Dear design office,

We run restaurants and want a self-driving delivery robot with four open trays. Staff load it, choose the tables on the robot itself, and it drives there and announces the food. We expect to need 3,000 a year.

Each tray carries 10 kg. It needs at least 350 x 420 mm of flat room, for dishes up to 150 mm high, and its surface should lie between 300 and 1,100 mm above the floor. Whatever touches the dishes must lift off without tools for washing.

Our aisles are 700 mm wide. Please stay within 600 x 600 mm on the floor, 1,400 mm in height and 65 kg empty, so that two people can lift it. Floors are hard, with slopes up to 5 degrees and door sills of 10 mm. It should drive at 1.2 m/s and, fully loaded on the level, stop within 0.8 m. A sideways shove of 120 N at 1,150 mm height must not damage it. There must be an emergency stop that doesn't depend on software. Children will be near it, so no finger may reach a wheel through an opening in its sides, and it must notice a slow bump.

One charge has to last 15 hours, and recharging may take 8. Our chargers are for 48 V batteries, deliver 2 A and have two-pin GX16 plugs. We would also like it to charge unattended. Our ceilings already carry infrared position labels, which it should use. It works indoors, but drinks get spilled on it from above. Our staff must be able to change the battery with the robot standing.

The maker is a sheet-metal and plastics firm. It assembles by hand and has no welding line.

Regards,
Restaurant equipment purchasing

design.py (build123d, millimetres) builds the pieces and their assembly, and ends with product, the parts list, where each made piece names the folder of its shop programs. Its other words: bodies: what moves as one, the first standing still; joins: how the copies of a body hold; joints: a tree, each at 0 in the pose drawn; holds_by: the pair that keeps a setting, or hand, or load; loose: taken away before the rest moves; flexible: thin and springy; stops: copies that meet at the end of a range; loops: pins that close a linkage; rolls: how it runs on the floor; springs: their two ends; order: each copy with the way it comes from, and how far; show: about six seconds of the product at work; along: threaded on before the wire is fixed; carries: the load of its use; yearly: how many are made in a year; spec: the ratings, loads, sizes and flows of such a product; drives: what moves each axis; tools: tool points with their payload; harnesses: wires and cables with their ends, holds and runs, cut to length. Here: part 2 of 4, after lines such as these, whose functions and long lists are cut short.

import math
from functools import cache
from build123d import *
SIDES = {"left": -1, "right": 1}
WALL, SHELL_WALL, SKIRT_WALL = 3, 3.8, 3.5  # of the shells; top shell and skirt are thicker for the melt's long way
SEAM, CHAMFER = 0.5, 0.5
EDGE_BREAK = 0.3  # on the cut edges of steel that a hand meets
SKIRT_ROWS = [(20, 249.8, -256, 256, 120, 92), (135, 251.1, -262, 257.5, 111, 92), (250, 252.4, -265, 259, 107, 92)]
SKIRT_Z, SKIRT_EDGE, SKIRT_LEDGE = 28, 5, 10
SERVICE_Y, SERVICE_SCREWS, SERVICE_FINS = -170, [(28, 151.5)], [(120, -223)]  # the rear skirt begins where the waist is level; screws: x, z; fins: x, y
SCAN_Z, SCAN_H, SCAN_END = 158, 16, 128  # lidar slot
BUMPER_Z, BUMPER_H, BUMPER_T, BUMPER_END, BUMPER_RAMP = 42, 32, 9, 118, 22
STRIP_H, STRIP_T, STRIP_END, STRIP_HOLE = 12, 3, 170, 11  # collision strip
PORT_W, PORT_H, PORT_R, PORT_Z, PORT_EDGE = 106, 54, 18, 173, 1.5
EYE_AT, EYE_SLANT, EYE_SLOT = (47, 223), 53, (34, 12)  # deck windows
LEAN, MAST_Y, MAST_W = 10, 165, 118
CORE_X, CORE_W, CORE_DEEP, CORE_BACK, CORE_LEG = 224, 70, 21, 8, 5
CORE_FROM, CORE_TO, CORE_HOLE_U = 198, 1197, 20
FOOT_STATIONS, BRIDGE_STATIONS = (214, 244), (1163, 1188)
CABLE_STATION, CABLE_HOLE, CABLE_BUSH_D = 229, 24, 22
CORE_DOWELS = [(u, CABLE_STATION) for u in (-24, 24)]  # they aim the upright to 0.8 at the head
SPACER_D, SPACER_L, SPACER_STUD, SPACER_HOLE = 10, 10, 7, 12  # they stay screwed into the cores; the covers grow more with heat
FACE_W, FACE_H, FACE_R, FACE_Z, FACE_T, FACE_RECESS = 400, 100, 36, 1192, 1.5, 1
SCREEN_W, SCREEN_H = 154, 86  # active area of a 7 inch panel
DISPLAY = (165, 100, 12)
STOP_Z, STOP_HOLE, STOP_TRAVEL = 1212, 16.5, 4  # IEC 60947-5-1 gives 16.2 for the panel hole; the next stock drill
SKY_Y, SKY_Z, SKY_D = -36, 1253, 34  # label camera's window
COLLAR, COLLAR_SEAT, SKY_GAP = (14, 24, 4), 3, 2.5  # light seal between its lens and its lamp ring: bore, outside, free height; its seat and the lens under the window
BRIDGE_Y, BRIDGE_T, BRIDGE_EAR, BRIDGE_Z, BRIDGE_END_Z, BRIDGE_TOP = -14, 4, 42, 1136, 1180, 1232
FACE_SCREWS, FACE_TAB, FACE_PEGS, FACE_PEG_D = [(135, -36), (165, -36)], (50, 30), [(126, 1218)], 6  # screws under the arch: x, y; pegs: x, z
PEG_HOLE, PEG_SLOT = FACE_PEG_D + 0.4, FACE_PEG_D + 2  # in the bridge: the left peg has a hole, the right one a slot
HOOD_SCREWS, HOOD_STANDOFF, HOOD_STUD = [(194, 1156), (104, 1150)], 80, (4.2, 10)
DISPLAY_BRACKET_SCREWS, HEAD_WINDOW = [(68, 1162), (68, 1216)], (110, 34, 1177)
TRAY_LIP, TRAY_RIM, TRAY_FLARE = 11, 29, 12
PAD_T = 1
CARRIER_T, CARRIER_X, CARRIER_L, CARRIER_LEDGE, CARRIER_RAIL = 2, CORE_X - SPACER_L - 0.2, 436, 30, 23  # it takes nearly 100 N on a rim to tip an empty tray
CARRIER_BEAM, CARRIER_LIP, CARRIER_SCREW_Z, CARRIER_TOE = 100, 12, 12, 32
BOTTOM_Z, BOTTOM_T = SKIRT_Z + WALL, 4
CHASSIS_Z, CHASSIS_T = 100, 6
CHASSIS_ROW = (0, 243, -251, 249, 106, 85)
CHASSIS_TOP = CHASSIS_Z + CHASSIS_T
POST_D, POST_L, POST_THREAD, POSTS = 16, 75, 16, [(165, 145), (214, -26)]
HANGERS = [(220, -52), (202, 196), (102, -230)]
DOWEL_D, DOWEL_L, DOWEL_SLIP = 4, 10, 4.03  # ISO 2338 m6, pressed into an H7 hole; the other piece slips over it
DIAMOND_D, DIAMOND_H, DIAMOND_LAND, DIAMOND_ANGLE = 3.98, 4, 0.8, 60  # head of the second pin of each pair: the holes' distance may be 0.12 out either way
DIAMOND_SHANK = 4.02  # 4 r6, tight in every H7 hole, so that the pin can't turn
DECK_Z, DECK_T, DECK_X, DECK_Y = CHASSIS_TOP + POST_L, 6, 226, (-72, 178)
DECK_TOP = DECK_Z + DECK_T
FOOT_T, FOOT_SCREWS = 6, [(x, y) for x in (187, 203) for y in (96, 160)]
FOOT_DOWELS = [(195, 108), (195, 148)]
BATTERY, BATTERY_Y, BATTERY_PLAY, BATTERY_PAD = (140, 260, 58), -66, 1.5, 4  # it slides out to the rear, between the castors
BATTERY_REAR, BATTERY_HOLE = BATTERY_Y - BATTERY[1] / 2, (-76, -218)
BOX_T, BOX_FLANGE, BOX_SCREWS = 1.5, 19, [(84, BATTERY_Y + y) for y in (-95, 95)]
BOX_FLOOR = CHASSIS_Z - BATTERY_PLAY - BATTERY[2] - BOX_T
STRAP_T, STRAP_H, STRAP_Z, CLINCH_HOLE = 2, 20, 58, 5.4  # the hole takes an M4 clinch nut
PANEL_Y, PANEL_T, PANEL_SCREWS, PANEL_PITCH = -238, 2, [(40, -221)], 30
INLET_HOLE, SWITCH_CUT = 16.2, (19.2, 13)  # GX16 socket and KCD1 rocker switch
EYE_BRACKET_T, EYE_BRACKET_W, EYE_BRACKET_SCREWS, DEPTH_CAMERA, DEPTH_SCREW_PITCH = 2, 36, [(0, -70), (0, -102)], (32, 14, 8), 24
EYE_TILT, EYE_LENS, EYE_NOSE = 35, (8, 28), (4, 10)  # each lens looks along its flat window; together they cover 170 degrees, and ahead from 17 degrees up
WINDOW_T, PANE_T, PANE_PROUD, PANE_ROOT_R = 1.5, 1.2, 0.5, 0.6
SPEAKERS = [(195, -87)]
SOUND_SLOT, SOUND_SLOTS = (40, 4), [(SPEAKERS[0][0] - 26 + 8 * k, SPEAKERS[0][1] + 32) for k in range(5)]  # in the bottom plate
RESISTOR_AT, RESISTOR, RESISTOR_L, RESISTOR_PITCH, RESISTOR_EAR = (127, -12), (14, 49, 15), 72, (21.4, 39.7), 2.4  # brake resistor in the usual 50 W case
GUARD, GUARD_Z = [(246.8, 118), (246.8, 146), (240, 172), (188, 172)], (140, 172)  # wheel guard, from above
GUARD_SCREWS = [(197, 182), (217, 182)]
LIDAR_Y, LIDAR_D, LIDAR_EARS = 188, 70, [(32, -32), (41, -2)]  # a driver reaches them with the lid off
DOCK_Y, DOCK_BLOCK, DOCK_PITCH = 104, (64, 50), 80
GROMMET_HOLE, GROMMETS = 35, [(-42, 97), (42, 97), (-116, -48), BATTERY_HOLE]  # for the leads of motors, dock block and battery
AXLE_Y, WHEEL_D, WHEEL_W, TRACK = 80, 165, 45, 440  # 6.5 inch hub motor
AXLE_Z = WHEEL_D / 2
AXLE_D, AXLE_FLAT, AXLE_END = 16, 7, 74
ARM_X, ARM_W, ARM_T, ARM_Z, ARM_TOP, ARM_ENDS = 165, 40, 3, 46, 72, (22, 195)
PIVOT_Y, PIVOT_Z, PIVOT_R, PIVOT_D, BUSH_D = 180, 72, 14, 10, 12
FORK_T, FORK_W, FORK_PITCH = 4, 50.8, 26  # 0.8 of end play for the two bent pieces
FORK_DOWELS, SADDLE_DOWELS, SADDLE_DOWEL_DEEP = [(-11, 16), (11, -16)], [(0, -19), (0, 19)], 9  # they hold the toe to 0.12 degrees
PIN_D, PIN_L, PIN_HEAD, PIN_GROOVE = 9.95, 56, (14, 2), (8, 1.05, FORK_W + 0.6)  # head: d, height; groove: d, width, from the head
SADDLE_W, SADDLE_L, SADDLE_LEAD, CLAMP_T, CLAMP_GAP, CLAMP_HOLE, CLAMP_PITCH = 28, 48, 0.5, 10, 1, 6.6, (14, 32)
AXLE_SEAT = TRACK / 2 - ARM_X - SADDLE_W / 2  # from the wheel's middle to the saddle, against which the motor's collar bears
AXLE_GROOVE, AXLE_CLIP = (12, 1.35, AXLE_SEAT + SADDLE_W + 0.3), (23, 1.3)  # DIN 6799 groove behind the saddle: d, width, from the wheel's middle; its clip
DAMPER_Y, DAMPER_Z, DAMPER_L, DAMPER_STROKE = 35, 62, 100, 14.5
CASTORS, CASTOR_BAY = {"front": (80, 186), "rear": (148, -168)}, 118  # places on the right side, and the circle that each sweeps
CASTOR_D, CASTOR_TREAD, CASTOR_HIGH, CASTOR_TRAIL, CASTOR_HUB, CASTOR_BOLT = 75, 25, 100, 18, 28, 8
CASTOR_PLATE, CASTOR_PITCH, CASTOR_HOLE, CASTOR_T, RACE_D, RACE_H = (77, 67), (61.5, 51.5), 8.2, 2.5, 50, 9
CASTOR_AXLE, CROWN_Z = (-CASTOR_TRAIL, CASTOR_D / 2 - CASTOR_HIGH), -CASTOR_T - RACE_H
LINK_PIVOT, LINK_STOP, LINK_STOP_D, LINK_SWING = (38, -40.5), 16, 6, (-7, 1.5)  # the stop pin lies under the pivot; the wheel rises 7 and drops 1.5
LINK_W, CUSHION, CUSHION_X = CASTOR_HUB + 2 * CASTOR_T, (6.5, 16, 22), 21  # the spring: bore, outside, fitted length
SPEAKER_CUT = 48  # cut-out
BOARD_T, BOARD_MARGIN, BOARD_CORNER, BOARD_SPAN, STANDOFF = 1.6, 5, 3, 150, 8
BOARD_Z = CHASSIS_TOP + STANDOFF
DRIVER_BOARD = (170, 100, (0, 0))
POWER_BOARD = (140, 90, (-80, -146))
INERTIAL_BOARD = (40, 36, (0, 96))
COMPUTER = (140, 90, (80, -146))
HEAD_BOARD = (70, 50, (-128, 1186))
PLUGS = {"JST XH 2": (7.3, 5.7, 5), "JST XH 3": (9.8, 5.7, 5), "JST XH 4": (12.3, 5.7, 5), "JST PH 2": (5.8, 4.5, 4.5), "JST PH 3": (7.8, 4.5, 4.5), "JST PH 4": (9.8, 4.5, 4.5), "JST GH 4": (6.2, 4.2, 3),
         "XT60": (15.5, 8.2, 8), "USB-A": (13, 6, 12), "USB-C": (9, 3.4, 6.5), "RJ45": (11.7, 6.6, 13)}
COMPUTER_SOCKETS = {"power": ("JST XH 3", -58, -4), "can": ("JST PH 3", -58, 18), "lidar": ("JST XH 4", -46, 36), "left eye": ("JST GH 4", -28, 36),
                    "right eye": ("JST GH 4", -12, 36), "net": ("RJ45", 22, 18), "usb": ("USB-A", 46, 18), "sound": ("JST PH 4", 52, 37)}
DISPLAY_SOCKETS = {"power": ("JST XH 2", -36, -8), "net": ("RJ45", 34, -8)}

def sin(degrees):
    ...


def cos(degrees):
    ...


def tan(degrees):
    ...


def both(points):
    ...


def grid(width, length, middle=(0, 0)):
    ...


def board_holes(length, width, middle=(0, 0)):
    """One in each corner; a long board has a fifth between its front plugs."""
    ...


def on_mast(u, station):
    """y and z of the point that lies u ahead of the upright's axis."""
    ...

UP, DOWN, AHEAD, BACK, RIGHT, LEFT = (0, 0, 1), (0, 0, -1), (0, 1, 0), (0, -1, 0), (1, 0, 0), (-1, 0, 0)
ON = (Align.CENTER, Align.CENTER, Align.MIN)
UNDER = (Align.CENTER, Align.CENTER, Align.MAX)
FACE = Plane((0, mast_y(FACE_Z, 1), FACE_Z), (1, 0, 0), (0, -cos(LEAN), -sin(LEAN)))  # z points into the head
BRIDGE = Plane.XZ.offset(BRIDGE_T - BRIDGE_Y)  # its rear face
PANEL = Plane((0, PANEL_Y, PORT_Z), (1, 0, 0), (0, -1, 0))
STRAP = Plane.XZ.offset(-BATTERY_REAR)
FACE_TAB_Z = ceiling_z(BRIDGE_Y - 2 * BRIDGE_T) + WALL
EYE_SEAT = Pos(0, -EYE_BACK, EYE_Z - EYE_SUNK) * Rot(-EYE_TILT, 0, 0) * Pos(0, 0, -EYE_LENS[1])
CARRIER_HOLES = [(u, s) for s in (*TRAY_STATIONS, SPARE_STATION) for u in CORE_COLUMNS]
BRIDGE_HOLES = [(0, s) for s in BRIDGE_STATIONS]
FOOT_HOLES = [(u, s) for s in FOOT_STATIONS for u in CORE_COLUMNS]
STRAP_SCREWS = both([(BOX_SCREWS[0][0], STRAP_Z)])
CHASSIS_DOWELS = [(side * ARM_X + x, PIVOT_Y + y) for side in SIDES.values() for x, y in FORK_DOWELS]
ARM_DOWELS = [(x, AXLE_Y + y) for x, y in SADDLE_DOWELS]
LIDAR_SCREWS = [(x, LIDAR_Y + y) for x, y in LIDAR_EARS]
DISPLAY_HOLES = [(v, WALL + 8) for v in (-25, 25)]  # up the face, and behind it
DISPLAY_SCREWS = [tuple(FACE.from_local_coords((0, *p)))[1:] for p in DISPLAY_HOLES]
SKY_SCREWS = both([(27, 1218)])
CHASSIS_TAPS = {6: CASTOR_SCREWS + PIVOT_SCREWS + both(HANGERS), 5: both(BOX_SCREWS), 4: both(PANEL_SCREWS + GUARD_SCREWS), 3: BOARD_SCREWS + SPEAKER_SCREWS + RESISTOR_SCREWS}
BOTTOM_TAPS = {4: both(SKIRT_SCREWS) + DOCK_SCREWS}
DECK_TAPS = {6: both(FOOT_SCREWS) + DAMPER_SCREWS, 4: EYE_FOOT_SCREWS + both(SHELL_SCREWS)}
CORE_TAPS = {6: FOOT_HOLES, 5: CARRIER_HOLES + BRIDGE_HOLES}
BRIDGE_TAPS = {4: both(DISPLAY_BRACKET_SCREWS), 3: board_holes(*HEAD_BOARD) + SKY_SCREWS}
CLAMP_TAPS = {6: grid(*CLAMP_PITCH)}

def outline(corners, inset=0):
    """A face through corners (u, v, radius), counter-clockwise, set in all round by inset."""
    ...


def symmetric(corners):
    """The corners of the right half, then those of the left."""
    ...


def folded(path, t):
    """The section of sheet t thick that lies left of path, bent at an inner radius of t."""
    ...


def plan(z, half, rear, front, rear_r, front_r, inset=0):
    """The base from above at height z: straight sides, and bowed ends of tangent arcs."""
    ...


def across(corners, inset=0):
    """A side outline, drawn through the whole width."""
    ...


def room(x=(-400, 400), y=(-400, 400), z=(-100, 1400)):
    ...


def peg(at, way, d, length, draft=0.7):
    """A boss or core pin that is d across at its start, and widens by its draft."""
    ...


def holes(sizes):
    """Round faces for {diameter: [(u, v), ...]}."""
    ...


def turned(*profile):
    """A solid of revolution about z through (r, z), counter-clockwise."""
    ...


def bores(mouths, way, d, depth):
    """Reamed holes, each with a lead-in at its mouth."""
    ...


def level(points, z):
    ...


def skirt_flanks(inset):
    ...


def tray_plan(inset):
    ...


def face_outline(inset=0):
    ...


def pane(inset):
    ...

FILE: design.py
def make_deck_window():
    """A flat, infrared-clear pane that fills the slot; its flange is bonded under the deck."""
    with BuildPart() as window:
        with BuildSketch():
            SlotOverall(EYE_SLOT[0] + 6, EYE_SLOT[1] + 6)
        extrude(amount=PANE_T)
        add(pane(0))
        add(pane(PANE_T), mode=Mode.SUBTRACT)
        for k, radius in enumerate((PANE_ROOT_R + PANE_T, PANE_ROOT_R)):  # under and over the flange
            fillet(window.faces().filter_by(Plane.XY).sort_by(Axis.Z)[k].inner_wires()[0].edges(), radius)
    return window.part


# ---------------------------------------------------------------- flat plastics


def make_tray_pad():
    with BuildPart() as pad:
        extrude(tray_plan(TRAY_FLARE + WALL + 2), PAD_T)
    return pad.part


def make_face_panel():
    with BuildPart() as panel:
        with BuildSketch():
            add(face_outline())
            RectangleRounded(SCREEN_W + 0.6, SCREEN_H + 0.6, 0.5, mode=Mode.SUBTRACT)
        extrude(amount=FACE_T)
    return panel.part


def make_sky_window():
    with BuildPart() as window:
        Cylinder(SKY_D / 2 + 3, WINDOW_T, align=ON)
    return window.part


def make_lens_collar():
    """Black foam that the sky window squeezes by a quarter."""
    return make_ring(*COLLAR)


# ---------------------------------------------------------------- frame


def make_chassis_plate():
    with BuildPart() as plate:
        with BuildSketch():
            add(Face(plan(*CHASSIS_ROW)))
            with Locations(*both([(TRACK / 2 + 14, AXLE_Y)])):  # wheel bays
                RectangleRounded(80, WHEEL_D + 10, 8, mode=Mode.SUBTRACT)
            with Locations(*both([(ARM_X + 14, (DAMPER_Y + AXLE_Y) / 2 + 5)])):  # for dampers and axle clamps
                RectangleRounded(ARM_W + 30, 94, 8, mode=Mode.SUBTRACT)
            add(holes({SPEAKER_CUT: both(SPEAKERS), GROMMET_HOLE: GROMMETS, 6.6: both(POSTS)}) + holes(CHASSIS_TAPS), mode=Mode.SUBTRACT)
        extrude(amount=CHASSIS_T)
        add(bores(level(CHASSIS_DOWELS, 0), UP, DOWEL_D, CHASSIS_T), mode=Mode.SUBTRACT)
    return plate.part


def make_bottom_plate():
    with BuildPart() as plate:
        with BuildSketch():
            add(Face(plan(0, *SKIRT_ROWS[0][1:], SKIRT_EDGE)))
            with Locations(*both([(TRACK / 2 + 14, AXLE_Y)])):  # wheel bays
                RectangleRounded(80, WHEEL_D - 3, 8, mode=Mode.SUBTRACT)
            with Locations(*both([(ARM_X + 14, AXLE_Y - 16)])):  # for the arms at full droop
                RectangleRounded(ARM_W + 34, 92, 8, mode=Mode.SUBTRACT)
            for x, y in both([CASTORS["front"]]):  # their bays open through the front edge
                with Locations((x + math.copysign(8, x), y + CASTOR_BAY / 2)):
                    Rectangle(60, CASTOR_BAY / 2, mode=Mode.SUBTRACT)
            with Locations(*both(SOUND_SLOTS)):
                SlotOverall(*SOUND_SLOT, rotation=90, mode=Mode.SUBTRACT)
            with Locations((0, DOCK_Y)):
                RectangleRounded(DOCK_BLOCK[0] + 0.6, DOCK_BLOCK[1] + 0.6, 4, mode=Mode.SUBTRACT)
            add(holes({CASTOR_BAY: both(CASTORS.values()), 6.6: both(HANGERS)}) + holes(BOTTOM_TAPS), mode=Mode.SUBTRACT)
        extrude(amount=BOTTOM_T)
    return plate.part


def make_support_deck():
    with BuildPart() as deck:
        with BuildSketch():
            add(outline(symmetric([(DECK_X, DECK_Y[0], 25), (DECK_X, DECK_Y[1], 20)])))
            add(outline(symmetric([(102, DECK_Y[0] + 18, 15), (102, 122, 15)])), mode=Mode.SUBTRACT)  # hands reach the driver's plugs
            add(holes({6.6: both(POSTS), 10: both(LIDAR_SCREWS[:1])}) + holes(DECK_TAPS), mode=Mode.SUBTRACT)
        extrude(amount=DECK_T)
        add(bores(level(both(FOOT_DOWELS), DECK_T), DOWN, DOWEL_D, DECK_T), mode=Mode.SUBTRACT)
    return deck.part


def make_post():
    with BuildPart() as post:
        Cylinder(POST_D / 2, POST_L, align=ON)
        chamfer(post.edges().filter_by(GeomType.CIRCLE), CHAMFER)
        for end in (Plane.XY, Plane((0, 0, POST_L), z_dir=(0, 0, -1))):
            with Locations(end):
                Cylinder(3, POST_THREAD, align=ON, mode=Mode.SUBTRACT)  # M6
                Cylinder(2.5, POST_THREAD + 3, align=ON, mode=Mode.SUBTRACT)
    return post.part


@cache
def make_right_foot():
    (x, rear), (_, front), top = FOOT_SCREWS[0], FOOT_SCREWS[-1], FOOT_STATIONS[1] + 12
    with BuildPart() as foot:
        with BuildSketch(Plane.XZ):
            add(folded([(x - 10, DECK_TOP), (CORE_X, DECK_TOP), (CORE_X, 300)], FOOT_T))
        extrude(amount=-300)
        add(across([(rear - 11, DECK_Z), (front + 11, DECK_Z), (front + 11, DECK_TOP + 24), (*on_mast(CORE_W / 2, top), 8), (*on_mast(-CORE_W / 2 + 2, top), 8), (rear - 11, DECK_TOP + 24)]), mode=Mode.INTERSECT)
        with BuildSketch(Plane.YZ.offset(CORE_X)):
            add(holes({6.6: [on_mast(*p) for p in FOOT_HOLES], CABLE_BUSH_D + 0.2: [on_mast(0, CABLE_STATION)]}))
        extrude(amount=-FOOT_T, mode=Mode.SUBTRACT)
        with BuildSketch(Plane.XY.offset(DECK_TOP)):
            add(holes({6.6: FOOT_SCREWS}))
        extrude(amount=FOOT_T, mode=Mode.SUBTRACT)
        add(bores(level(FOOT_DOWELS, DECK_TOP), UP, DOWEL_SLIP, FOOT_T), mode=Mode.SUBTRACT)
        add(bores([(CORE_X, *on_mast(*p)) for p in CORE_DOWELS], LEFT, DOWEL_SLIP, FOOT_T), mode=Mode.SUBTRACT)
    return foot.part


def make_left_foot():
    with BuildPart() as foot:
        add(make_right_foot())
        mirror(about=Plane.YZ, mode=Mode.REPLACE)
    return foot.part


def core_section():
    """A channel, open to the outside, that carries the cables; its thick back takes the threads."""
    w = CORE_W / 2
    half = [(0, -w, 1), (CORE_DEEP, -w, 1), (CORE_DEEP, CORE_LEG - w, 1), (CORE_BACK, CORE_LEG - w, 3)]
    return outline(half + [(x, -y, r) for x, y, r in reversed(half)])


def make_core():
    with BuildPart() as core:
        with BuildSketch(Plane.XY.offset(CORE_FROM)):
            add(core_section())
        extrude(amount=CORE_TO - CORE_FROM)
        with BuildSketch(Plane.YZ):
            add(holes(CORE_TAPS) + holes({CABLE_HOLE: [(0, CABLE_STATION)]}))
        extrude(amount=CORE_BACK, mode=Mode.SUBTRACT)
        add(bores([(0, *p) for p in CORE_DOWELS], RIGHT, DOWEL_D, CORE_BACK), mode=Mode.SUBTRACT)
    return core.part


def make_bridge():
    tab_x = (FACE_SCREWS[0][0] + FACE_SCREWS[1][0]) / 2
    with BuildPart() as bridge:
        with BuildSketch(Plane.XY.offset(BRIDGE_Z)):
            add(folded([(CORE_X, BRIDGE_Y - BRIDGE_EAR), (CORE_X, BRIDGE_Y), (-CORE_X, BRIDGE_Y), (-CORE_X, BRIDGE_Y - BRIDGE_EAR)], BRIDGE_T))
        extrude(amount=BRIDGE_END_Z - BRIDGE_Z)
        with BuildSketch(BRIDGE):
            add(outline(symmetric([(205, BRIDGE_END_Z), (170, BRIDGE_TOP, 10)])))
        extrude(amount=-BRIDGE_T)
        with BuildSketch(BRIDGE):
            add(holes(BRIDGE_TAPS) + holes({4.5: both(HOOD_SCREWS), PEG_HOLE: both(FACE_PEGS)[:1]}))
            with Locations(*FACE_PEGS):
                SlotOverall(PEG_SLOT, PEG_HOLE)
            with Locations((0, HEAD_WINDOW[2])):
                RectangleRounded(*HEAD_WINDOW[:2], 6)
            with Locations(*both([(tab_x, BRIDGE_Z)])):  # bend reliefs
                Rectangle(FACE_TAB[0] + 2 * BRIDGE_T, 5 * BRIDGE_T)
        extrude(amount=-BRIDGE_T, mode=Mode.SUBTRACT)
        with BuildSketch(Plane.YZ.offset(-tab_x), Plane.YZ.offset(tab_x)):  # tabs for the front shell's screws
            add(folded([(BRIDGE_Y - FACE_TAB[1], FACE_TAB_Z), (BRIDGE_Y, FACE_TAB_Z), (BRIDGE_Y, BRIDGE_Z + 3 * BRIDGE_T)], BRIDGE_T))
        extrude(amount=FACE_TAB[0] / 2, both=True)
        with BuildSketch(Plane.XY.offset(FACE_TAB_Z)):
            add(holes({4: both(FACE_SCREWS)}))
        extrude(amount=BRIDGE_T, mode=Mode.SUBTRACT)
        with BuildSketch(Plane.YZ):
            add(holes({5.5: [on_mast(*p) for p in BRIDGE_HOLES]}))
        extrude(amount=CORE_X, both=True, mode=Mode.SUBTRACT)
    return bridge.part


def make_display_bracket():
    x = DISPLAY[0] / 2 + BOX_T
    with BuildPart() as bracket:
        with BuildSketch(Plane.XY.offset(FACE_Z)):
            add(folded([(-x, BRIDGE_Y + 40), (-x, BRIDGE_Y), (x, BRIDGE_Y), (x, BRIDGE_Y + 40)], BOX_T))
        extrude(amount=40, both=True)
        split(bisect_by=FACE.offset(WALL + 1))
        with BuildSketch(BRIDGE):
            add(holes({4.5: both(DISPLAY_BRACKET_SCREWS) + SKY_SCREWS}))
            with Locations((0, HEAD_WINDOW[2])):
                RectangleRounded(*HEAD_WINDOW[:2], 6)
        extrude(amount=-BRIDGE_T - BOX_T, mode=Mode.SUBTRACT)
        with BuildSketch(Plane.YZ):
            add(holes({3.4: DISPLAY_SCREWS}))
        extrude(amount=x, both=True, mode=Mode.SUBTRACT)
    return bracket.part


def rail_side():
    """The rails stay under the tray's rim."""
    y, heel = CARRIER_L / 2, CARRIER_L / 2 - CARRIER_TOE
    return [(-y, -5), (heel, -5), (heel, TRAY_LIP + 2, 6), (heel - 36, CARRIER_RAIL, 30), (44 - y, CARRIER_RAIL, 30), (-y, TRAY_LIP, 6)]


def carrier_pressing():
    """An H: two angle rails, and a crossbeam with turned-down lips. The rails' bends lead it down between the spacers; each level uses its own pair of holes."""
    x, y, heel = CARRIER_X - CARRIER_LEDGE, CARRIER_L / 2, CARRIER_L / 2 - CARRIER_TOE
    with BuildPart() as carrier:
        with BuildSketch(Plane.XZ):
            add(folded([(-CARRIER_X, TRAY_RIM), (-CARRIER_X, -CARRIER_T), (CARRIER_X, -CARRIER_T), (CARRIER_X, TRAY_RIM)], CARRIER_T))
        extrude(amount=y, both=True)
        add(across(rail_side()), mode=Mode.INTERSECT)
        with BuildSketch():
            with GridLocations(0, CARRIER_L + CARRIER_BEAM - 12, 1, 2):
                RectangleRounded(2 * x, CARRIER_L, 6)
        extrude(amount=-CARRIER_T, mode=Mode.SUBTRACT)
        with BuildSketch():  # the ledges run on under the tray's round front corners
            add(outline([(x, heel), (x + 22, heel), (x + 7, y, 3), (x, y, 3)]))
            mirror(about=Plane.YZ)
        extrude(amount=CARRIER_T, dir=DOWN)
        with BuildSketch(Plane.YZ):
            add(folded([(CARRIER_BEAM / 2, -CARRIER_LIP), (CARRIER_BEAM / 2, 0), (-CARRIER_BEAM / 2, 0), (-CARRIER_BEAM / 2, -CARRIER_LIP)], CARRIER_T))
        extrude(amount=x - 8, both=True)
        with BuildSketch(Plane.YZ):
            add(holes({5.4: [(on_mast(u, s)[0], CARRIER_SCREW_Z + u * sin(LEAN)) for u, s in CARRIER_HOLES]}))
        extrude(amount=CARRIER_X, both=True, mode=Mode.SUBTRACT)
    return carrier.part


def make_carrier():
    """The rails' outer edges are broken, where hands lift the tray off."""
    with BuildPart() as carrier:
        with BuildSketch(Plane.YZ):
            add(outline(rail_side()))
        extrude(amount=CARRIER_X, both=True)
        chamfer(carrier.faces().filter_by(Plane.YZ).edges(), EDGE_BREAK)
        add(room(x=(CARRIER_T - CARRIER_X, CARRIER_X - CARRIER_T)))
        add(carrier_pressing(), mode=Mode.INTERSECT)
    return carrier.part


def make_battery_box():
    """A sleeve that is open to the rear, where two ears take the strap."""
    x, top, front = BATTERY[0] / 2 + BATTERY_PLAY + BOX_T, CHASSIS_Z - BOX_T, BATTERY_REAR + BATTERY[1] + BATTERY_PAD + BOX_T
    with BuildPart() as box:
        with BuildSketch(Plane.XZ.offset(-BATTERY_Y)):
            add(folded([(-x - BOX_FLANGE, top), (-x, top), (-x, BOX_FLOOR), (x, BOX_FLOOR), (x, top), (x + BOX_FLANGE, top)], BOX_T))
        extrude(amount=BATTERY[1] / 2 - 6, both=True)
        with BuildSketch(Plane.YZ):  # end stop
            add(folded([(0, BOX_FLOOR), (front, BOX_FLOOR), (front, STRAP_Z + STRAP_H)], BOX_T))
        extrude(amount=30, both=True)
        with BuildSketch(Plane.XY.offset(STRAP_Z)):
            add(folded([(x - BOX_T, BATTERY_Y), (x - BOX_T, BATTERY_REAR), (x + BOX_FLANGE, BATTERY_REAR)], BOX_T))
            mirror(about=Plane.YZ)
        extrude(amount=STRAP_H / 2, both=True)
        with BuildSketch(Plane.XY.offset(top)):
            add(holes({5.5: both(BOX_SCREWS)}))
        extrude(amount=BOX_T, mode=Mode.SUBTRACT)
        with BuildSketch(STRAP):
            add(holes({CLINCH_HOLE: STRAP_SCREWS}))
        extrude(amount=-BOX_T, mode=Mode.SUBTRACT)
    return box.part


def make_battery_strap():
    with BuildPart() as strap:
        with BuildSketch(STRAP):
            with Locations((0, STRAP_Z)):
                RectangleRounded(2 * (STRAP_SCREWS[1][0] + 8), STRAP_H, 4)
            add(holes({4.5: STRAP_SCREWS}), mode=Mode.SUBTRACT)
        extrude(amount=STRAP_T)
    return strap.part


def make_battery_pad():
    with BuildPart() as pad:
        with BuildSketch():
            RectangleRounded(56, 26, 5)
        extrude(amount=BATTERY_PAD + 2)  # the strap squeezes it by a third
    return pad.part


def make_port_panel():
    with BuildPart() as panel:
        with BuildSketch(Plane.YZ):
            add(folded([(PANEL_Y, PORT_Z + 22), (PANEL_Y, CHASSIS_TOP), (PANEL_SCREWS[0][1] + 9, CHASSIS_TOP)], PANEL_T))
        extrude(amount=PORT_W / 2 - 1, both=True)
        with BuildSketch(PANEL):
            with Locations((-PANEL_PITCH / 2, 0)):
                Circle(INLET_HOLE / 2)
            with Locations((PANEL_PITCH / 2, 0)):
                Rectangle(*SWITCH_CUT)
            add(holes({CLINCH_HOLE: [(x, z - PORT_Z) for x, z in both(SERVICE_SCREWS)]}))
        extrude(amount=-PANEL_T, mode=Mode.SUBTRACT)
        with BuildSketch(Plane.XY.offset(CHASSIS_TOP)):
            add(holes({4.5: both(PANEL_SCREWS)}))
        extrude(amount=PANEL_T, mode=Mode.SUBTRACT)
    return panel.part


@cache
def make_right_guard():
    """Keeps a finger in the lidar slot from the tyre, and leaves the lidar 187 degrees."""
    (corner, y), (inner, _) = GUARD[-2:]
    with BuildPart() as guard:
        with BuildSketch(Plane.YZ.offset(inner)):
            add(folded([(y - BOX_T, GUARD_Z[1]), (y - BOX_T, CHASSIS_TOP), (GUARD_SCREWS[0][1] + 7, CHASSIS_TOP)], BOX_T))
        extrude(amount=corner - inner - 6)
        fillet(guard.edges().filter_by(Axis.Z).group_by(Axis.Y)[-1], 7)
        with BuildSketch(Plane.XY.offset(GUARD_Z[0])):
            add(folded(GUARD, BOX_T))
        extrude(amount=GUARD_Z[1] - GUARD_Z[0])
        with BuildSketch(Plane.XY.offset(CHASSIS_TOP)):
            add(holes({4.5: GUARD_SCREWS}))
        extrude(amount=BOX_T, mode=Mode.SUBTRACT)
    return guard.part


def make_left_guard():
    with BuildPart() as guard:
        add(make_right_guard())
        mirror(about=Plane.YZ, mode=Mode.REPLACE)
    return guard.part


def make_camera_bracket():
    """About the middle of its window, with y along it."""
    (_, *ridge), (_, *lip) = ((EYE_SEAT * Pos(0, v, -EYE_BRACKET_T)).position for v in (-14, 11))
    with BuildPart() as bracket:
        with BuildSketch(Plane.YZ):
            add(folded([(EYE_BRACKET_SCREWS[-1][1] - 8, DECK_TOP), (ridge[0] - (ridge[1] - DECK_TOP) * tan(EYE_TILT), DECK_TOP), ridge, lip], EYE_BRACKET_T))
        extrude(amount=EYE_BRACKET_W / 2, both=True)
        with BuildSketch(Plane.XY.offset(DECK_TOP)):
            add(holes({4.2: EYE_BRACKET_SCREWS}))
        extrude(amount=EYE_BRACKET_T, mode=Mode.SUBTRACT)
        with BuildSketch(Plane(EYE_SEAT)):
            add(holes({3.2: both([(DEPTH_SCREW_PITCH / 2, 0)]), 12: [(0, 0)]}))
        extrude(amount=-EYE_BRACKET_T, mode=Mode.SUBTRACT)
    return bracket.part


# ---------------------------------------------------------------- drive module


def make_swing_arm():
    (rear, front), top = ARM_ENDS, PIVOT_Z + PIVOT_R
    hump = [(front, top, PIVOT_R), (PIVOT_Y - 9, top, PIVOT_R), (PIVOT_Y - 25, ARM_TOP, 6)]
    with BuildPart() as arm:
        with BuildSketch(Plane.XZ):
            add(folded([(-ARM_W / 2, top + 5), (-ARM_W / 2, ARM_Z), (ARM_W / 2, ARM_Z), (ARM_W / 2, top + 5)], ARM_T))
        extrude(amount=-front - 5)
        add(across([(rear, 0), (front, 0), *hump, (rear, ARM_TOP, 6)]), mode=Mode.INTERSECT)
        with BuildSketch(Plane.YZ):
            add(holes({8.2: [(DAMPER_Y, DAMPER_Z)]}))
        extrude(amount=ARM_W, both=True, mode=Mode.SUBTRACT)
        for side in SIDES.values():  # H7 for the bushes
            add(bores([(side * ARM_W / 2, PIVOT_Y, PIVOT_Z)], (-side, 0, 0), BUSH_D, ARM_T), mode=Mode.SUBTRACT)
        with BuildSketch(Plane.XY.offset(ARM_Z)):
            add(holes({CLAMP_HOLE: grid(*CLAMP_PITCH, (0, AXLE_Y))}))
        extrude(amount=ARM_T, mode=Mode.SUBTRACT)
        add(bores(level(ARM_DOWELS, ARM_Z + ARM_T), DOWN, DOWEL_SLIP, ARM_T), mode=Mode.SUBTRACT)
    return arm.part


def fork(width, t, drop, eye_r, pin):
    """A U that hangs under a plate, with a pin hole through both cheeks."""
    half = FORK_PITCH / 2 + 10
    with BuildPart() as bracket:
        with BuildSketch(Plane.XZ):
            add(folded([(width / 2, -drop - 30), (width / 2, 0), (-width / 2, 0), (-width / 2, -drop - 30)], t))
        extrude(amount=half + 5, both=True)
        add(across(symmetric([(half, -drop - eye_r, eye_r + 4), (half, 5)])), mode=Mode.INTERSECT)
        with BuildSketch(Plane.YZ):
            add(holes({pin: [(0, -drop)]}))
        extrude(amount=width, both=True, mode=Mode.SUBTRACT)
        with BuildSketch():
            add(holes({6.6: [(0, -FORK_PITCH / 2), (0, FORK_PITCH / 2)]}))
        extrude(amount=-t, mode=Mode.SUBTRACT)
    return bracket.part


def make_pivot_bracket():
    with BuildPart() as bracket:
        add(fork(FORK_W, FORK_T, CHASSIS_Z - PIVOT_Z, PIVOT_R, PIVOT_D))
        for side in SIDES.values():
            add(bores([(side * FORK_W / 2, 0, PIVOT_Z - CHASSIS_Z)], (-side, 0, 0), PIVOT_D, FORK_T), mode=Mode.SUBTRACT)
        add(bores(level(FORK_DOWELS, 0), DOWN, DOWEL_SLIP, FORK_T), mode=Mode.SUBTRACT)
    return bracket.part


def make_damper_bracket():
    return fork(ARM_W, ARM_T, DECK_Z - DAMPER_Z - DAMPER_L, 11, 8.2)


def make_pivot_pin():
    with BuildPart() as pin:
        Cylinder(PIN_D / 2, PIN_L, align=UNDER)
        Cylinder(PIN_HEAD[0] / 2, PIN_HEAD[1], align=ON)
        chamfer(pin.edges().group_by(Axis.Z)[0] + pin.edges().group_by(Axis.Z)[-1], CHAMFER)
        with Locations((0, 0, -PIN_GROOVE[2])):  # DIN 6799 groove
            Cylinder(PIN_D, PIN_GROOVE[1], align=UNDER, mode=Mode.SUBTRACT)
            Cylinder(PIN_GROOVE[0] / 2, PIN_GROOVE[1], align=UNDER)
    return pin.part


def saddle_section(stock=0):
    """Across the axle, about its axis; stock is left in the seat."""
    top, foot, seat = AXLE_FLAT - CLAMP_GAP, ARM_Z + ARM_T - AXLE_Z, AXLE_D / 2
    with BuildSketch(mode=Mode.PRIVATE) as section:
        add(outline(symmetric([(SADDLE_L / 2, foot, 1), (SADDLE_L / 2, top, 1)])))
        Circle(seat - stock, mode=Mode.SUBTRACT)
        add(outline(symmetric([(seat - stock, 0), (seat + SADDLE_LEAD - stock, top)])), mode=Mode.SUBTRACT)
        add(outline(symmetric([(seat, foot), (seat, -seat - 10, 4)])), mode=Mode.SUBTRACT)
    return section.sketch.face()


def make_axle_saddle():
    with BuildPart() as saddle:
        with BuildSketch(Plane.YZ):
            add(saddle_section())
        extrude(amount=SADDLE_W / 2, both=True)
        with GridLocations(*CLAMP_PITCH, 2, 2):
            Hole(CLAMP_HOLE / 2)
        add(bores(level(SADDLE_DOWELS, ARM_Z + ARM_T - AXLE_Z), UP, DOWEL_D, SADDLE_DOWEL_DEEP), mode=Mode.SUBTRACT)
    return saddle.part

def make_clamp_plate():
    """It bears on the axle's flat and stays clear of the saddle; its screws are drawn to 5 N m."""
    with BuildPart() as plate:
        with BuildSketch():
            RectangleRounded(SADDLE_W - 1, SADDLE_L, 4)
            add(holes(CLAMP_TAPS), mode=Mode.SUBTRACT)
        extrude(amount=CLAMP_T)
    return plate.part


def circuit_board(length, width, _):
    with BuildPart() as board:
        with BuildSketch():
            RectangleRounded(length, width, BOARD_CORNER)
            add(holes({3.2: board_holes(length, width)}), mode=Mode.SUBTRACT)
        extrude(amount=BOARD_T)
    return board.part


def make_driver_board():
    return circuit_board(*DRIVER_BOARD)


def make_power_board():
    return circuit_board(*POWER_BOARD)


def make_inertial_board():
    return circuit_board(*INERTIAL_BOARD)


def make_head_board():
    return circuit_board(*HEAD_BOARD)


# ---------------------------------------------------------------- bought units


def socket_mouth(kind):
    return PLUGS[kind][2] + 2


def socket(kind):
    """A shroud that stands on z = 0."""
    width, depth, inside = PLUGS[kind]
    block = lambda more, z: room((-width / 2 - more, width / 2 + more), (-depth / 2 - more, depth / 2 + more), (z, socket_mouth(kind)))
    return block(1.1, 0) - block(0.15, socket_mouth(kind) - inside)


# Hub motor, about the wheel's middle: z points outward, x to the axle's flat
RIM_R, MAGNET_R, STATOR_R, TEETH, POLES, STACK = 66, 59, 52, 27, 30, (-9, 9)
COVER_SCREW_R, COVER_BEARING_Z = 62.5, -24
HUB_BEARING_Z, ABUTMENT_D, ABUTMENT_H = 10, 16, 1  # the axle bears on the 6001's inner ring alone


def make_motor_axle():
    journal, shoulder = CHAMFER - AXLE_SEAT, HUB_BEARING_Z - ABUTMENT_H
    with BuildPart() as axle:
        add(turned((4.5, -AXLE_END), (AXLE_D / 2 - 0.5, -AXLE_END), (AXLE_D / 2, 0.5 - AXLE_END), (AXLE_D / 2, journal), (8.5, journal), (8.5, -14), (11, -14),
                   (11, shoulder), (ABUTMENT_D / 2, shoulder), (ABUTMENT_D / 2, HUB_BEARING_Z), (6, HUB_BEARING_Z), (6, 18), (0, 18), (0, -6), (4.5, -6)))
        add(room(x=(AXLE_FLAT, 20), z=(-AXLE_END, journal)), mode=Mode.SUBTRACT)
        with Locations((0, 0, -sum(AXLE_GROOVE[1:]))):
            add(make_ring(AXLE_GROOVE[0], 2 * AXLE_D, AXLE_GROOVE[1]), mode=Mode.SUBTRACT)
        add(peg((0, 0, -10.5), (-1, 0, 0), 6, 12), mode=Mode.SUBTRACT)  # the leads come out of the bore here
    return axle.part


def make_motor_collar():
    """A sleeve from the cover's bearing to the saddle."""
    return make_ring(17, 20, AXLE_SEAT + COVER_BEARING_Z)


def make_motor_stator():
    with BuildPart() as stator:
        with BuildSketch(Plane.XY.offset(STACK[0])):
            Circle(35)
            with PolarLocations(42, TEETH):
                Rectangle(18, 3.6)
            with PolarLocations(STATOR_R - 1.2, TEETH):
                Rectangle(2, 9.4)
            Circle(30, mode=Mode.SUBTRACT)
        extrude(amount=STACK[1] - STACK[0])
        add(turned((11, -6), (15, -6), (15, -2), (30, -2), (30, 2), (11, 2)))
    return stator.part


def make_motor_winding():
    with BuildPart() as coil:
        with BuildSketch(Plane.YZ.offset(36)):
            Rectangle(8, STACK[1] - STACK[0] + 6)
            Rectangle(3.6, STACK[1] - STACK[0], mode=Mode.SUBTRACT)
        extrude(amount=13.5)
    with BuildPart() as winding:
        with PolarLocations(0, TEETH):
            add(coil.part)
        add(turned((37, STACK[0] - 4), (39, STACK[0] - 4), (39, STACK[0] - 2), (37, STACK[0] - 2)))  # the links between the coils
    return winding.part


def make_motor_sensors():
    with BuildPart() as board:
        add(turned((12, 2), (29, 2), (29, 3.6), (12, 3.6)))
        with Locations((22, 0, 3.6)):
            Box(7, 9, 4, align=ON)  # encoder head
        with Locations((0, 0, 3.6)), PolarLocations(26, 3, 140, 120):
            Box(3, 4, 1.5, align=ON)  # Hall sensors' terminals
    return board.part


def make_motor_code_disc():
    with BuildPart() as disc:
        add(turned((14.5, 9), (26, 9), (26, 10), (14.5, 10)))
    return disc.part


def make_motor_magnets():
    with BuildPart() as ring:
        with BuildSketch(Plane.XY.offset(STACK[0] - 1)):
            Circle(MAGNET_R)
            Circle(MAGNET_R - 3.5, mode=Mode.SUBTRACT)
            with PolarLocations(STATOR_R + 2.3, POLES):
                Rectangle(3.4, 9.6)
        extrude(amount=STACK[1] - STACK[0] + 2)
    return ring.part


def make_motor_hub():
    with BuildPart() as hub:
        add(turned((MAGNET_R, -18), (RIM_R, -18), (RIM_R, 21), (0, 22), (0, 19), (11, 19), (11, 18), (14, 18), (14, 10), (18, 10), (18, 17), (MAGNET_R, 17)))
        with Locations((0, 0, -18)), PolarLocations(COVER_SCREW_R, 6):
            Cylinder(1.5, 9, align=ON, mode=Mode.SUBTRACT)
    return hub.part


def make_motor_cover():
    with BuildPart() as cover:
        add(turned((14, -25.5), (21, -25.5), (24, -21), (RIM_R, -21), (RIM_R, -18), (MAGNET_R, -18), (MAGNET_R, -16), (56, -16), (56, -18), (21, -18), (21, -14), (17.5, -14), (17.5, -24), (14, -24)))
        with PolarLocations(COVER_SCREW_R, 6):
            Hole(1.7)
    return cover.part


def make_tyre():
    r, w = WHEEL_D / 2, WHEEL_W / 2
    with BuildPart() as tyre:
        add(turned((RIM_R, -w), (r, -w, 8), (r, w, 8), (RIM_R, w)))
        add([turned((r - 2, z - 1), (r + 1, z - 1.5), (r + 1, z + 1.5), (r - 2, z + 1)) for z in (-7, 7)], mode=Mode.SUBTRACT)
    return tyre.part


def make_ring(bore, outside, width):
    with BuildPart() as ring:
        Cylinder(outside / 2, width, align=ON)
        Hole(bore / 2)
    return ring.part


# Spring damper, about its lower eye; both eyes lie along x
SPRING_WIRE, SPRING_D, SPRING_TURNS, SPRING_SEATS, PISTON_Z, TUBE_END = 2.2, 22, 9, (19, 83), 58, 39.5


def damper_eye(z):
    sleeve = ARM_W - 2 * ARM_T - 0.4
    return Solid.make_cylinder(8, 12, Plane((-6, 0, z), z_dir=(1, 0, 0))) + Solid.make_cylinder(6, sleeve, Plane((-sleeve / 2, 0, z), z_dir=(1, 0, 0)))


def make_damper_body():
    seat, floor = SPRING_SEATS[1], PISTON_Z - DAMPER_STROKE
    with BuildPart() as body:
        add(turned((3.05, TUBE_END), (8, TUBE_END), (8, seat - 2), (9.8, seat - 2), (9.8, seat), (14, seat), (14, seat + 3), (5, seat + 5), (5, DAMPER_L - 5), (0, DAMPER_L - 5), (0, seat - 1), (6.05, seat - 1), (6.05, floor), (3.05, floor)))
        add(damper_eye(DAMPER_L))
        with Locations(Plane((0, 0, DAMPER_L), z_dir=(1, 0, 0))):
            Hole(4.03)
    return body.part


def make_damper_rod():
    seat = SPRING_SEATS[0]
    with BuildPart() as rod:
        add(turned((0, 5), (5, 5), (5, seat - 4), (14, seat - 3), (14, seat), (9.8, seat), (9.8, seat + 2), (3, seat + 2), (3, PISTON_Z), (6, PISTON_Z), (6, PISTON_Z + 8), (0, PISTON_Z + 8)))
        add(damper_eye(0))
        with Locations(Plane.YZ):
            Hole(4.03)
    return rod.part


def make_damper_buffer():
    return make_ring(6, 15, TUBE_END - DAMPER_STROKE - SPRING_SEATS[0] - 2)


def make_damper_spring():
    length = SPRING_SEATS[1] - SPRING_SEATS[0]
    with BuildPart() as spring:
        with BuildLine():
            coil = Helix(length / SPRING_TURNS, length, SPRING_D / 2)
        with BuildSketch(Plane(coil @ 0, z_dir=coil % 0)):
            Circle(SPRING_WIRE / 2)
        sweep(is_frenet=True)
        add(room(z=(0, length)), mode=Mode.INTERSECT)  # ground ends
    return spring.part


BATTERY_SOCKET = Plane((-50, -BATTERY[1] / 2, -20), RIGHT, BACK)
FUSE_HOLDER, FUSE, FUSE_BLADES = Plane((0, -BATTERY[1] / 2, -16), RIGHT, BACK), (10.9, 3.8, 8.8), (2.8, 0.8, 7.5)  # ISO 8820-3 mini blade fuse, ahead of the socket
FUSE_PITCH, FUSE_GRIP = FUSE[0] - FUSE_BLADES[0], 0.04  # the holder's contacts stand closer than the blades are thick


def make_battery():
    with BuildPart() as battery:
        Box(*BATTERY, align=UNDER)
        fillet(battery.edges(), 4)
        with Locations(BATTERY_SOCKET):
            add(socket("XT60"))
            with GridLocations(7.2, 0, 2, 1):
                Cylinder(1.75, socket_mouth("XT60") - 1, align=ON)
        with Locations(FUSE_HOLDER):
            Box(FUSE[0] + 5, FUSE[1] + 5, FUSE_BLADES[2], align=ON)
            with GridLocations(FUSE_PITCH, 0, 2, 1):
                Box(FUSE_BLADES[0], FUSE_BLADES[1] - FUSE_GRIP, FUSE_BLADES[2], align=ON, mode=Mode.SUBTRACT)
    return battery.part


def make_battery_fuse():
    with BuildPart() as fuse:
        with GridLocations(FUSE_PITCH, 0, 2, 1):
            Box(*FUSE_BLADES, align=ON)
        with Locations((0, 0, FUSE_BLADES[2])):
            Box(*FUSE, align=ON)
    return fuse.part


def make_brake_resistor():
    with BuildPart() as resistor:
        Box(*RESISTOR, align=ON)
        chamfer(resistor.edges().filter_by(Axis.Y).group_by(Axis.Z)[-1], 3)
        with BuildSketch(), Locations(*grid(*RESISTOR_PITCH)[1:3]):
            RectangleRounded(8, 9, 0.2)
            Circle(1.6, mode=Mode.SUBTRACT)
        extrude(amount=RESISTOR_EAR)
        with Locations((0, 0, RESISTOR[2] / 2)):  # solder tags
            Box(1, RESISTOR_L, 3.5)
    return resistor.part


def make_computer():
    with BuildPart() as computer:
        add(circuit_board(*COMPUTER))
        for kind, x, y in COMPUTER_SOCKETS.values():
            with Locations((x, y, BOARD_T)):
                add(socket(kind))
    return computer.part


def make_computer_sink():
    with BuildPart() as sink:
        with Locations((0, -20, BOARD_T)):
            Box(84, 42, 22, align=ON)
            with Locations((0, 0, 4)), GridLocations(7.5, 0, 11, 1):
                Box(5.5, 42, 18, align=ON, mode=Mode.SUBTRACT)
    return sink.part


LIDAR_SOCKET, LIDAR_NECK = Plane((0, 1 - LIDAR_D / 2, 18), (1, 0, 0), (0, -1, 0)), SCAN_Z - BOARD_Z - 10


def make_lidar():
    with BuildPart() as lidar:
        with BuildSketch():
            for ear in both(LIDAR_EARS):
                SlotCenterPoint(Vector(ear) / 2, ear, 10)
            add(holes({3.2: both(LIDAR_EARS)}), mode=Mode.SUBTRACT)
        extrude(amount=BOARD_T)
        add(turned((0, 0), (LIDAR_D / 2, 0), (LIDAR_D / 2, LIDAR_NECK, 2), (30, LIDAR_NECK), (28, LIDAR_NECK + 20, 3), (0, LIDAR_NECK + 20)))
        with Locations(LIDAR_SOCKET):
            add(socket("JST XH 4"))
    return lidar.part


def make_depth_camera():
    with BuildPart() as camera:
        with BuildSketch():
            SlotOverall(*DEPTH_CAMERA[:2])
        extrude(amount=DEPTH_CAMERA[2])
        add(turned((0, 0), (EYE_LENS[0] / 2, 0), (EYE_LENS[0] / 2, EYE_LENS[1] - EYE_NOSE[1]), (EYE_NOSE[0] / 2, EYE_LENS[1]), (0, EYE_LENS[1])))
        with GridLocations(DEPTH_SCREW_PITCH, 0, 2, 1):
            Cylinder(1.5, 6, align=ON, mode=Mode.SUBTRACT)
        add(socket("JST GH 4"), rotation=(180, 0, 0))
    return camera.part


SKY_BODY = (40, 36, 30)
SKY_SOCKETS = {side: Plane((way * 10, BRIDGE_Y - BRIDGE_T - SKY_BODY[1], SKY_SCREWS[0][1]), (1, 0, 0), (0, -1, 0)) for side, way in SIDES.items()}


def make_label_camera():
    (x, z), lens, lamp = SKY_SCREWS[1], COLLAR[0] / 2, COLLAR[1] / 2 + 0.5
    with BuildPart() as camera:
        with BuildSketch(BRIDGE), Locations((0, z)):
            RectangleRounded(SKY_BODY[0], SKY_BODY[2], 2)
        extrude(amount=SKY_BODY[1])
        with BuildSketch(BRIDGE):
            with Locations((0, z)):
                SlotCenterToCenter(2 * x, 10)
            add(holes({3.2: SKY_SCREWS}), mode=Mode.SUBTRACT)
        extrude(amount=3)
        with Locations((0, SKY_Y, SKY_Z)):
            add(turned((0, -20), (15, -20), (15, -SKY_GAP), (lamp, -SKY_GAP), (lamp, -COLLAR_SEAT), (lens, -COLLAR_SEAT), (lens, -SKY_GAP), (0, -SKY_GAP)))  # infrared lamp ring, the collar's groove, and lens
        for side, kind in (("left", "JST PH 2"), ("right", "USB-C")):
            with Locations(SKY_SOCKETS[side]):
                add(socket(kind))
    return camera.part


DISPLAY_BACK, AERIAL_SOCKET, AERIAL_STUD = WALL + DISPLAY[2], (-8, -8), 8


def make_display():
    """In the face's frame: the touch glass comes through the shell, and the screen's computer lies behind."""
    with BuildPart() as display:
        with Locations((0, 0, WALL + 0.5)):
            Box(DISPLAY[0], DISPLAY[1], DISPLAY[2] - 0.5, align=ON)
        with Locations((0, 0, -0.5)):
            Box(SCREEN_W, SCREEN_H, WALL + 1, align=ON)
        for kind, x, y in DISPLAY_SOCKETS.values():
            with Locations((x, y, DISPLAY_BACK)):
                add(socket(kind))
        with Locations((*AERIAL_SOCKET, DISPLAY_BACK)):
            Cylinder(3, AERIAL_STUD, align=ON)
        for way in SIDES.values():
            with Locations(*[Plane((way * DISPLAY[0] / 2, *p), z_dir=(-way, 0, 0)) for p in DISPLAY_HOLES]):
                Cylinder(1.5, 6, align=ON, mode=Mode.SUBTRACT)
    return display.part


AERIAL, AERIAL_AT = (50, 14, 4), (-66, 1228)


def make_aerial():
    with BuildPart() as aerial:
        Box(*AERIAL, align=ON)
        fillet(aerial.edges().filter_by(Axis.Z), 2)
    return aerial.part


STRIP_SOCKET = Plane((0, 244, BUMPER_Z), (1, 0, 0), (0, -1, 0))


def make_collision_strip():
    with BuildPart() as strip:
        add(skirt_flanks(-STRIP_T) & room(y=(STRIP_END, 400), z=(BUMPER_Z - STRIP_H / 2, BUMPER_Z + STRIP_H / 2)))
        add(skirt_flanks(0), mode=Mode.SUBTRACT)
        with Locations(STRIP_SOCKET):
            Cylinder(4, 14, align=UNDER)  # the lead leaves through this boot
    return strip.part


DOCK_HIGH, DOCK_LOW, DOCK_BOOT, DOCK_STRIP = 8, 9, 8, (14, 40, 1.5)


def make_dock_block():
    with BuildPart() as block:
        with BuildSketch(Plane.XY.offset(-DOCK_LOW)):
            RectangleRounded(*DOCK_BLOCK, 4)
        extrude(amount=DOCK_LOW + DOCK_HIGH)
        with BuildSketch():
            SlotCenterToCenter(DOCK_PITCH, 14)
            add(holes({4.5: both([(DOCK_PITCH / 2, 0)])}), mode=Mode.SUBTRACT)
        extrude(amount=4)
        with Locations((0, 0, DOCK_HIGH)):
            Cone(5, 4, DOCK_BOOT, align=ON)  # the lead leaves through this boot
    return block.part


def make_dock_strips():
    with BuildPart() as strip:
        with BuildSketch(Plane.XY.offset(-DOCK_LOW)), GridLocations(DOCK_BLOCK[0] / 2, 0, 2, 1):
            SlotOverall(DOCK_STRIP[1], DOCK_STRIP[0], rotation=90)
        extrude(amount=-DOCK_STRIP[2], taper=45)
    return strip.part


STOP_TABS, STOP_DEEP = (8.8, 13.3), 34


def make_stop_body():
    with BuildPart() as body:
        add(turned((0, -9.5), (8, -9.5), (8, 0), (10, 0), (10, 5, 1.2), (6.7, 5), (6.7, 0.2), (0, 0.2)))
    return body.part


def make_stop_head():
    with BuildPart() as head:
        add(turned((0, STOP_TRAVEL + 0.2), (6.6, STOP_TRAVEL + 0.2), (6.6, 10), (14, 10, 1.5), (14, 20, 6), (0, 20)))
    return head.part


def make_stop_contacts():
    with BuildPart() as contacts:
        with Locations((0, 0, -9.5)):
            Box(18, 18, 18.5, align=UNDER)
        with Locations((0, 0, -STOP_DEEP)), GridLocations(*STOP_TABS, 2, 2):
            Box(2.8, 0.5, 6, align=ON)
    return contacts.part


def make_main_switch():
    with BuildPart() as switch:
        Box(21, 15, 2, align=ON)
        Box(SWITCH_CUT[0] - 0.3, SWITCH_CUT[1] - 0.3, 12.5, align=UNDER)
        with BuildSketch(Plane.XZ):  # snap wedges
            add(outline(symmetric([(9.4, -8), (10.1, -2.3), (9.4, -2)])))
        extrude(amount=3, both=True)
        with BuildSketch(Plane.XZ):  # the rocker, switched on
            Polygon((-8, 2), (8, 2), (0, 2.4), (-8, 5), align=None)
        extrude(amount=5.5, both=True)
        with Locations((0, 0, -20)), GridLocations(7, 0, 2, 1):
            Box(0.8, 4.8, 7.5, align=ON)
    return switch.part


TIE_H = 3.5


def make_tie_mount():
    """The bundle lies along x; the tie passes under the bridge."""
    with BuildPart() as mount:
        Box(19, 19, 1, align=ON)
        Box(8, 5, TIE_H, align=ON)
        with Locations((0, 0, 1)):
            Box(4, 5, 1.4, align=ON, mode=Mode.SUBTRACT)
    return mount.part


def make_grommet():
    r, lip = GROMMET_HOLE / 2, 2.5
    with BuildPart() as grommet:
        add(turned((r - 3.5, -lip, 2), (r + 3.5, -lip, 2), (r + 3.5, 0), (r, 0), (r, CHASSIS_T), (r + 3.5, CHASSIS_T), (r + 3.5, CHASSIS_T + lip, 2), (r - 3.5, CHASSIS_T + lip, 2)))
    return grommet.part


def make_bush():
    with BuildPart() as bush:
        add(turned((5, -6), (5.6, -6), (BUSH_D / 2, -5.2), (BUSH_D / 2, 0), (9, 0), (9, 1), (5, 1)))
    return bush.part


def make_e_clip(groove, outside, t):
    with BuildPart() as clip:
        add(make_ring(groove, outside, t))
        add(room(x=(0, outside), y=(-0.44 * groove, 0.44 * groove)), mode=Mode.SUBTRACT)
    return clip.part


def make_carrier_spacer():
    r = SPACER_D / 2
    with BuildPart() as spacer:
        add(turned((0, -SPACER_STUD), (2, -SPACER_STUD), (2.5, CHAMFER - SPACER_STUD), (2.5, 0), (r, 0), (r, SPACER_L - CHAMFER), (r - CHAMFER, SPACER_L), (0, SPACER_L)))
        with Locations((0, 0, SPACER_L)):
            Cylinder(2.5, SPACER_STUD, align=UNDER, mode=Mode.SUBTRACT)  # M5
            with GridLocations(SPACER_D + 1, 0, 2, 1):  # spanner flats
                Box(2, SPACER_D, SPACER_L / 2, align=UNDER, mode=Mode.SUBTRACT)
    return spacer.part


def make_hole_plug():
    r = SPACER_HOLE / 2 + 1
    with BuildPart() as plug:
        add(turned((0, -6), (2, -6), (2.5, -5.5), (2.5, 0), (r, 0), (r - 0.5, 1.2), (0, 1.6)))
        add(room(x=(-4, 4), y=(-0.5, 0.5), z=(0.7, 2)), mode=Mode.SUBTRACT)
    return plug.part


def make_cable_bush():
    r, catch, end = CABLE_BUSH_D / 2, -FOOT_T - 0.3, -FOOT_T - CORE_BACK
    with BuildPart() as bush:
        add(turned((r - 1.5, end, 0.8), (r - 0.3, end), (r + 0.6, catch), (r, catch), (r, 0), (r + 2, 0), (r + 2, 1.5), (r - 1.5, 1.5, 1.2)))
    return bush.part


def make_magnet():
    with BuildPart() as magnet:
        Cylinder(4, 3, align=ON)
    return magnet.part


def make_dowel():
    with BuildPart() as dowel:
        Cylinder(DOWEL_D / 2, DOWEL_L, align=ON)
        chamfer(dowel.edges().filter_by(GeomType.CIRCLE), 0.4)
    return dowel.part


def make_diamond_pin():
    """Its head bears on two lands only, and is relieved along x."""
    r, head, shank = DIAMOND_SHANK / 2, DIAMOND_D / 2, DOWEL_L - DIAMOND_H
    tip = math.sqrt(head**2 - (DIAMOND_LAND / 2) ** 2) + DIAMOND_LAND / 2 / tan(DIAMOND_ANGLE / 2)
    with BuildPart() as pin:
        add(turned((0, 0), (r - CHAMFER, 0), (r, CHAMFER), (r, shank), (head, shank), (head, DOWEL_L - CHAMFER), (head - CHAMFER, DOWEL_L), (0, DOWEL_L)))
        with BuildSketch(Plane.XY.offset(shank)):
            Circle(DOWEL_D)
            add(outline(symmetric([(0, -tip), (tip * tan(DIAMOND_ANGLE / 2), 0), (0, tip)])), mode=Mode.SUBTRACT)
        extrude(amount=DIAMOND_H, mode=Mode.SUBTRACT)
    return pin.part


def make_clinch_nut():
    with BuildPart() as nut:
        add(turned((2, -0.9), (CLINCH_HOLE / 2, -0.9), (CLINCH_HOLE / 2, 0), (3.95, 0), (3.95, 2), (2, 2)))
    return nut.part


def make_nut(d, flats, height):
    with BuildPart() as nut:
        with BuildSketch():
            RegularPolygon(flats / 2, 6, major_radius=False)
            Circle(d / 2, mode=Mode.SUBTRACT)
        extrude(amount=height)
    return nut.part


def make_standoff(d, flats, length, stud, stud_d=None):
    with BuildPart() as standoff:
        with BuildSketch():
            RegularPolygon(flats / 2, 6, major_radius=False)
        extrude(amount=length)
        Cylinder((stud_d or d) / 2, stud, align=UNDER)
        with Locations((0, 0, length)):
            Cylinder(d / 2, stud, align=UNDER, mode=Mode.SUBTRACT)
    return standoff.part


HEADS = {"ISO4762": {6: (10, 6, 5)}, "ISO7380": {4: (7.6, 2.2, 2.5), 5: (9.5, 2.75, 3), 6: (10.5, 3.3, 4)},
         "ISO7045": {3: (5.6, 2.4, 0), 4: (8, 3.1, 0)}, "TAPPING": {2.5: (4.8, 2.1, 0), 3.5: (6.6, 2.9, 0)}}  # diameter, height, key


@cache
def make_screw(standard, d, length):
    head, high, key = HEADS[standard][d]
    tip = (0.1 * d, 0.8 * d) if standard == "TAPPING" else (0.4 * d, 0.1 * d)
    crown = {"ISO4762": [(head / 2, high, 0.6)], "ISO7380": [(head / 2, 0.15 * high), (0.42 * head, 0.62 * high, high), (0.24 * head, high)]}.get(standard, [(head / 2, high, 0.55 * high)])
    with BuildPart() as screw:
        add(turned((0, -length), (tip[0], -length), (d / 2, tip[1] - length), (d / 2, 0), (head / 2, 0), *crown, (0, high)))
        with BuildSketch(Plane.XY.offset(high)):
            if key:
                RegularPolygon(key / 2, 6, major_radius=False)
            else:
                with PolarLocations(0, 2, angular_range=180):
                    Rectangle(0.5 * head, 0.13 * head)
        extrude(amount=-0.55 * high, mode=Mode.SUBTRACT)
    return screw.part


def make_flange_bolt():
    with BuildPart() as bolt:
        add(turned((0, -10), (2.3, -10), (3, -9), (3, 0), (7.1, 0), (7.1, 1.1), (4.9, 2), (0, 2)))
        with BuildSketch():
            RegularPolygon(5, 6, major_radius=False)
        extrude(amount=6.6)
    return bolt.part


def make_shoulder_screw():
    with BuildPart() as screw:
        add(turned((0, -11), (2.4, -11), (3, -10.4), (3, 0), (3.99, 0), (3.99, ARM_W), (6.5, ARM_W), (6.5, ARM_W + 5.5, 0.5), (0, ARM_W + 5.5)))
        with BuildSketch(Plane.XY.offset(ARM_W + 5.5)):
            RegularPolygon(2, 6, major_radius=False)
        extrude(amount=-3.3, mode=Mode.SUBTRACT)
    return screw.part


def make_castor_plate():
    t, floor = CASTOR_T, CROWN_Z - CASTOR_T - 0.2
    with BuildPart() as plate:
        Box(*CASTOR_PLATE, t, align=UNDER)
        fillet(plate.edges().filter_by(Axis.Z), 2.5 * t)
        with GridLocations(*CASTOR_PITCH, 2, 2):
            Hole(CASTOR_HOLE / 2)
        with Locations((0, 0, -t)):
            Cone(0.36 * RACE_D, 0.46 * RACE_D, 0.45 * RACE_H, rotation=(180, 0, 0), align=ON)  # upper ball race
            Cylinder(CASTOR_BOLT / 2 + 1, -t - floor, align=UNDER)  # king pin, riveted under the fork
        with Locations((0, 0, floor)):
            Cone(0.8 * CASTOR_BOLT + 1, 0.6 * CASTOR_BOLT, 0.3 * CASTOR_BOLT, rotation=(180, 0, 0), align=ON)
        Cylinder(0.8 * CASTOR_BOLT, t, mode=Mode.SUBTRACT)  # the pin's head lies sunk in the plate
    return plate.part


def castor_pin(at, d, grip):
    """A bolt across a castor, with its head and its nut."""
    with BuildPart(mode=Mode.PRIVATE) as pin:
        with BuildSketch(Plane.XZ), Locations(at):
            Circle(d / 2)
        extrude(amount=grip / 2, both=True)
        with BuildSketch(Plane.XZ.offset(grip / 2), Plane.XZ.offset(-grip / 2 - d / 2)), Locations(at):
            RegularPolygon(0.8 * d, 6, major_radius=False)
        extrude(amount=d / 2)
    return pin.part


def link_stop(swing=0):
    """Where the stop pin lies in the link, once that has swung."""
    return LINK_PIVOT[0] - LINK_STOP * sin(swing), LINK_PIVOT[1] - LINK_STOP * cos(swing)


def make_castor_fork():
    t, inside = CASTOR_T, LINK_W + 0.4
    with BuildPart() as fork:
        with BuildSketch(Plane.YZ):  # bent sheet: a crown and two legs
            with Locations((0, CROWN_Z - CASTOR_HIGH)):
                RectangleRounded(inside + 2 * t, 2 * CASTOR_HIGH, 2.5 * t)
                RectangleRounded(inside, 2 * CASTOR_HIGH - 2 * t, 1.5 * t, mode=Mode.SUBTRACT)
        extrude(amount=CASTOR_D, both=True)
        with BuildSketch(Plane.XZ):  # outline from the side
            front, low = LINK_PIVOT[0] + 9, link_stop()[1] - 9
            add(outline([(-RACE_D / 2, CROWN_Z), (-RACE_D / 2, CROWN_Z - 9), (front - 18, low, 9), (front, low, 9), (front, CROWN_Z - 18, 9), (CUSHION_X + 11, CROWN_Z)]))
        extrude(amount=CASTOR_D, both=True, mode=Mode.INTERSECT)
        with Locations((0, 0, CROWN_Z)):
            Cone(RACE_D / 2, 0.46 * RACE_D, 0.5 * RACE_H, align=ON)  # lower ball race
            Cylinder(CASTOR_BOLT / 2 + 1.1, 3 * RACE_H, mode=Mode.SUBTRACT)
        with Locations((CUSHION_X, 0, CROWN_Z - t)):  # the spring's spigot
            Cylinder(CUSHION[0] / 2 - 0.25, 3, align=UNDER)
        add([castor_pin(LINK_PIVOT, CASTOR_BOLT, inside + 2 * t), castor_pin(link_stop(), LINK_STOP_D, inside + 2 * t)])
    return fork.part
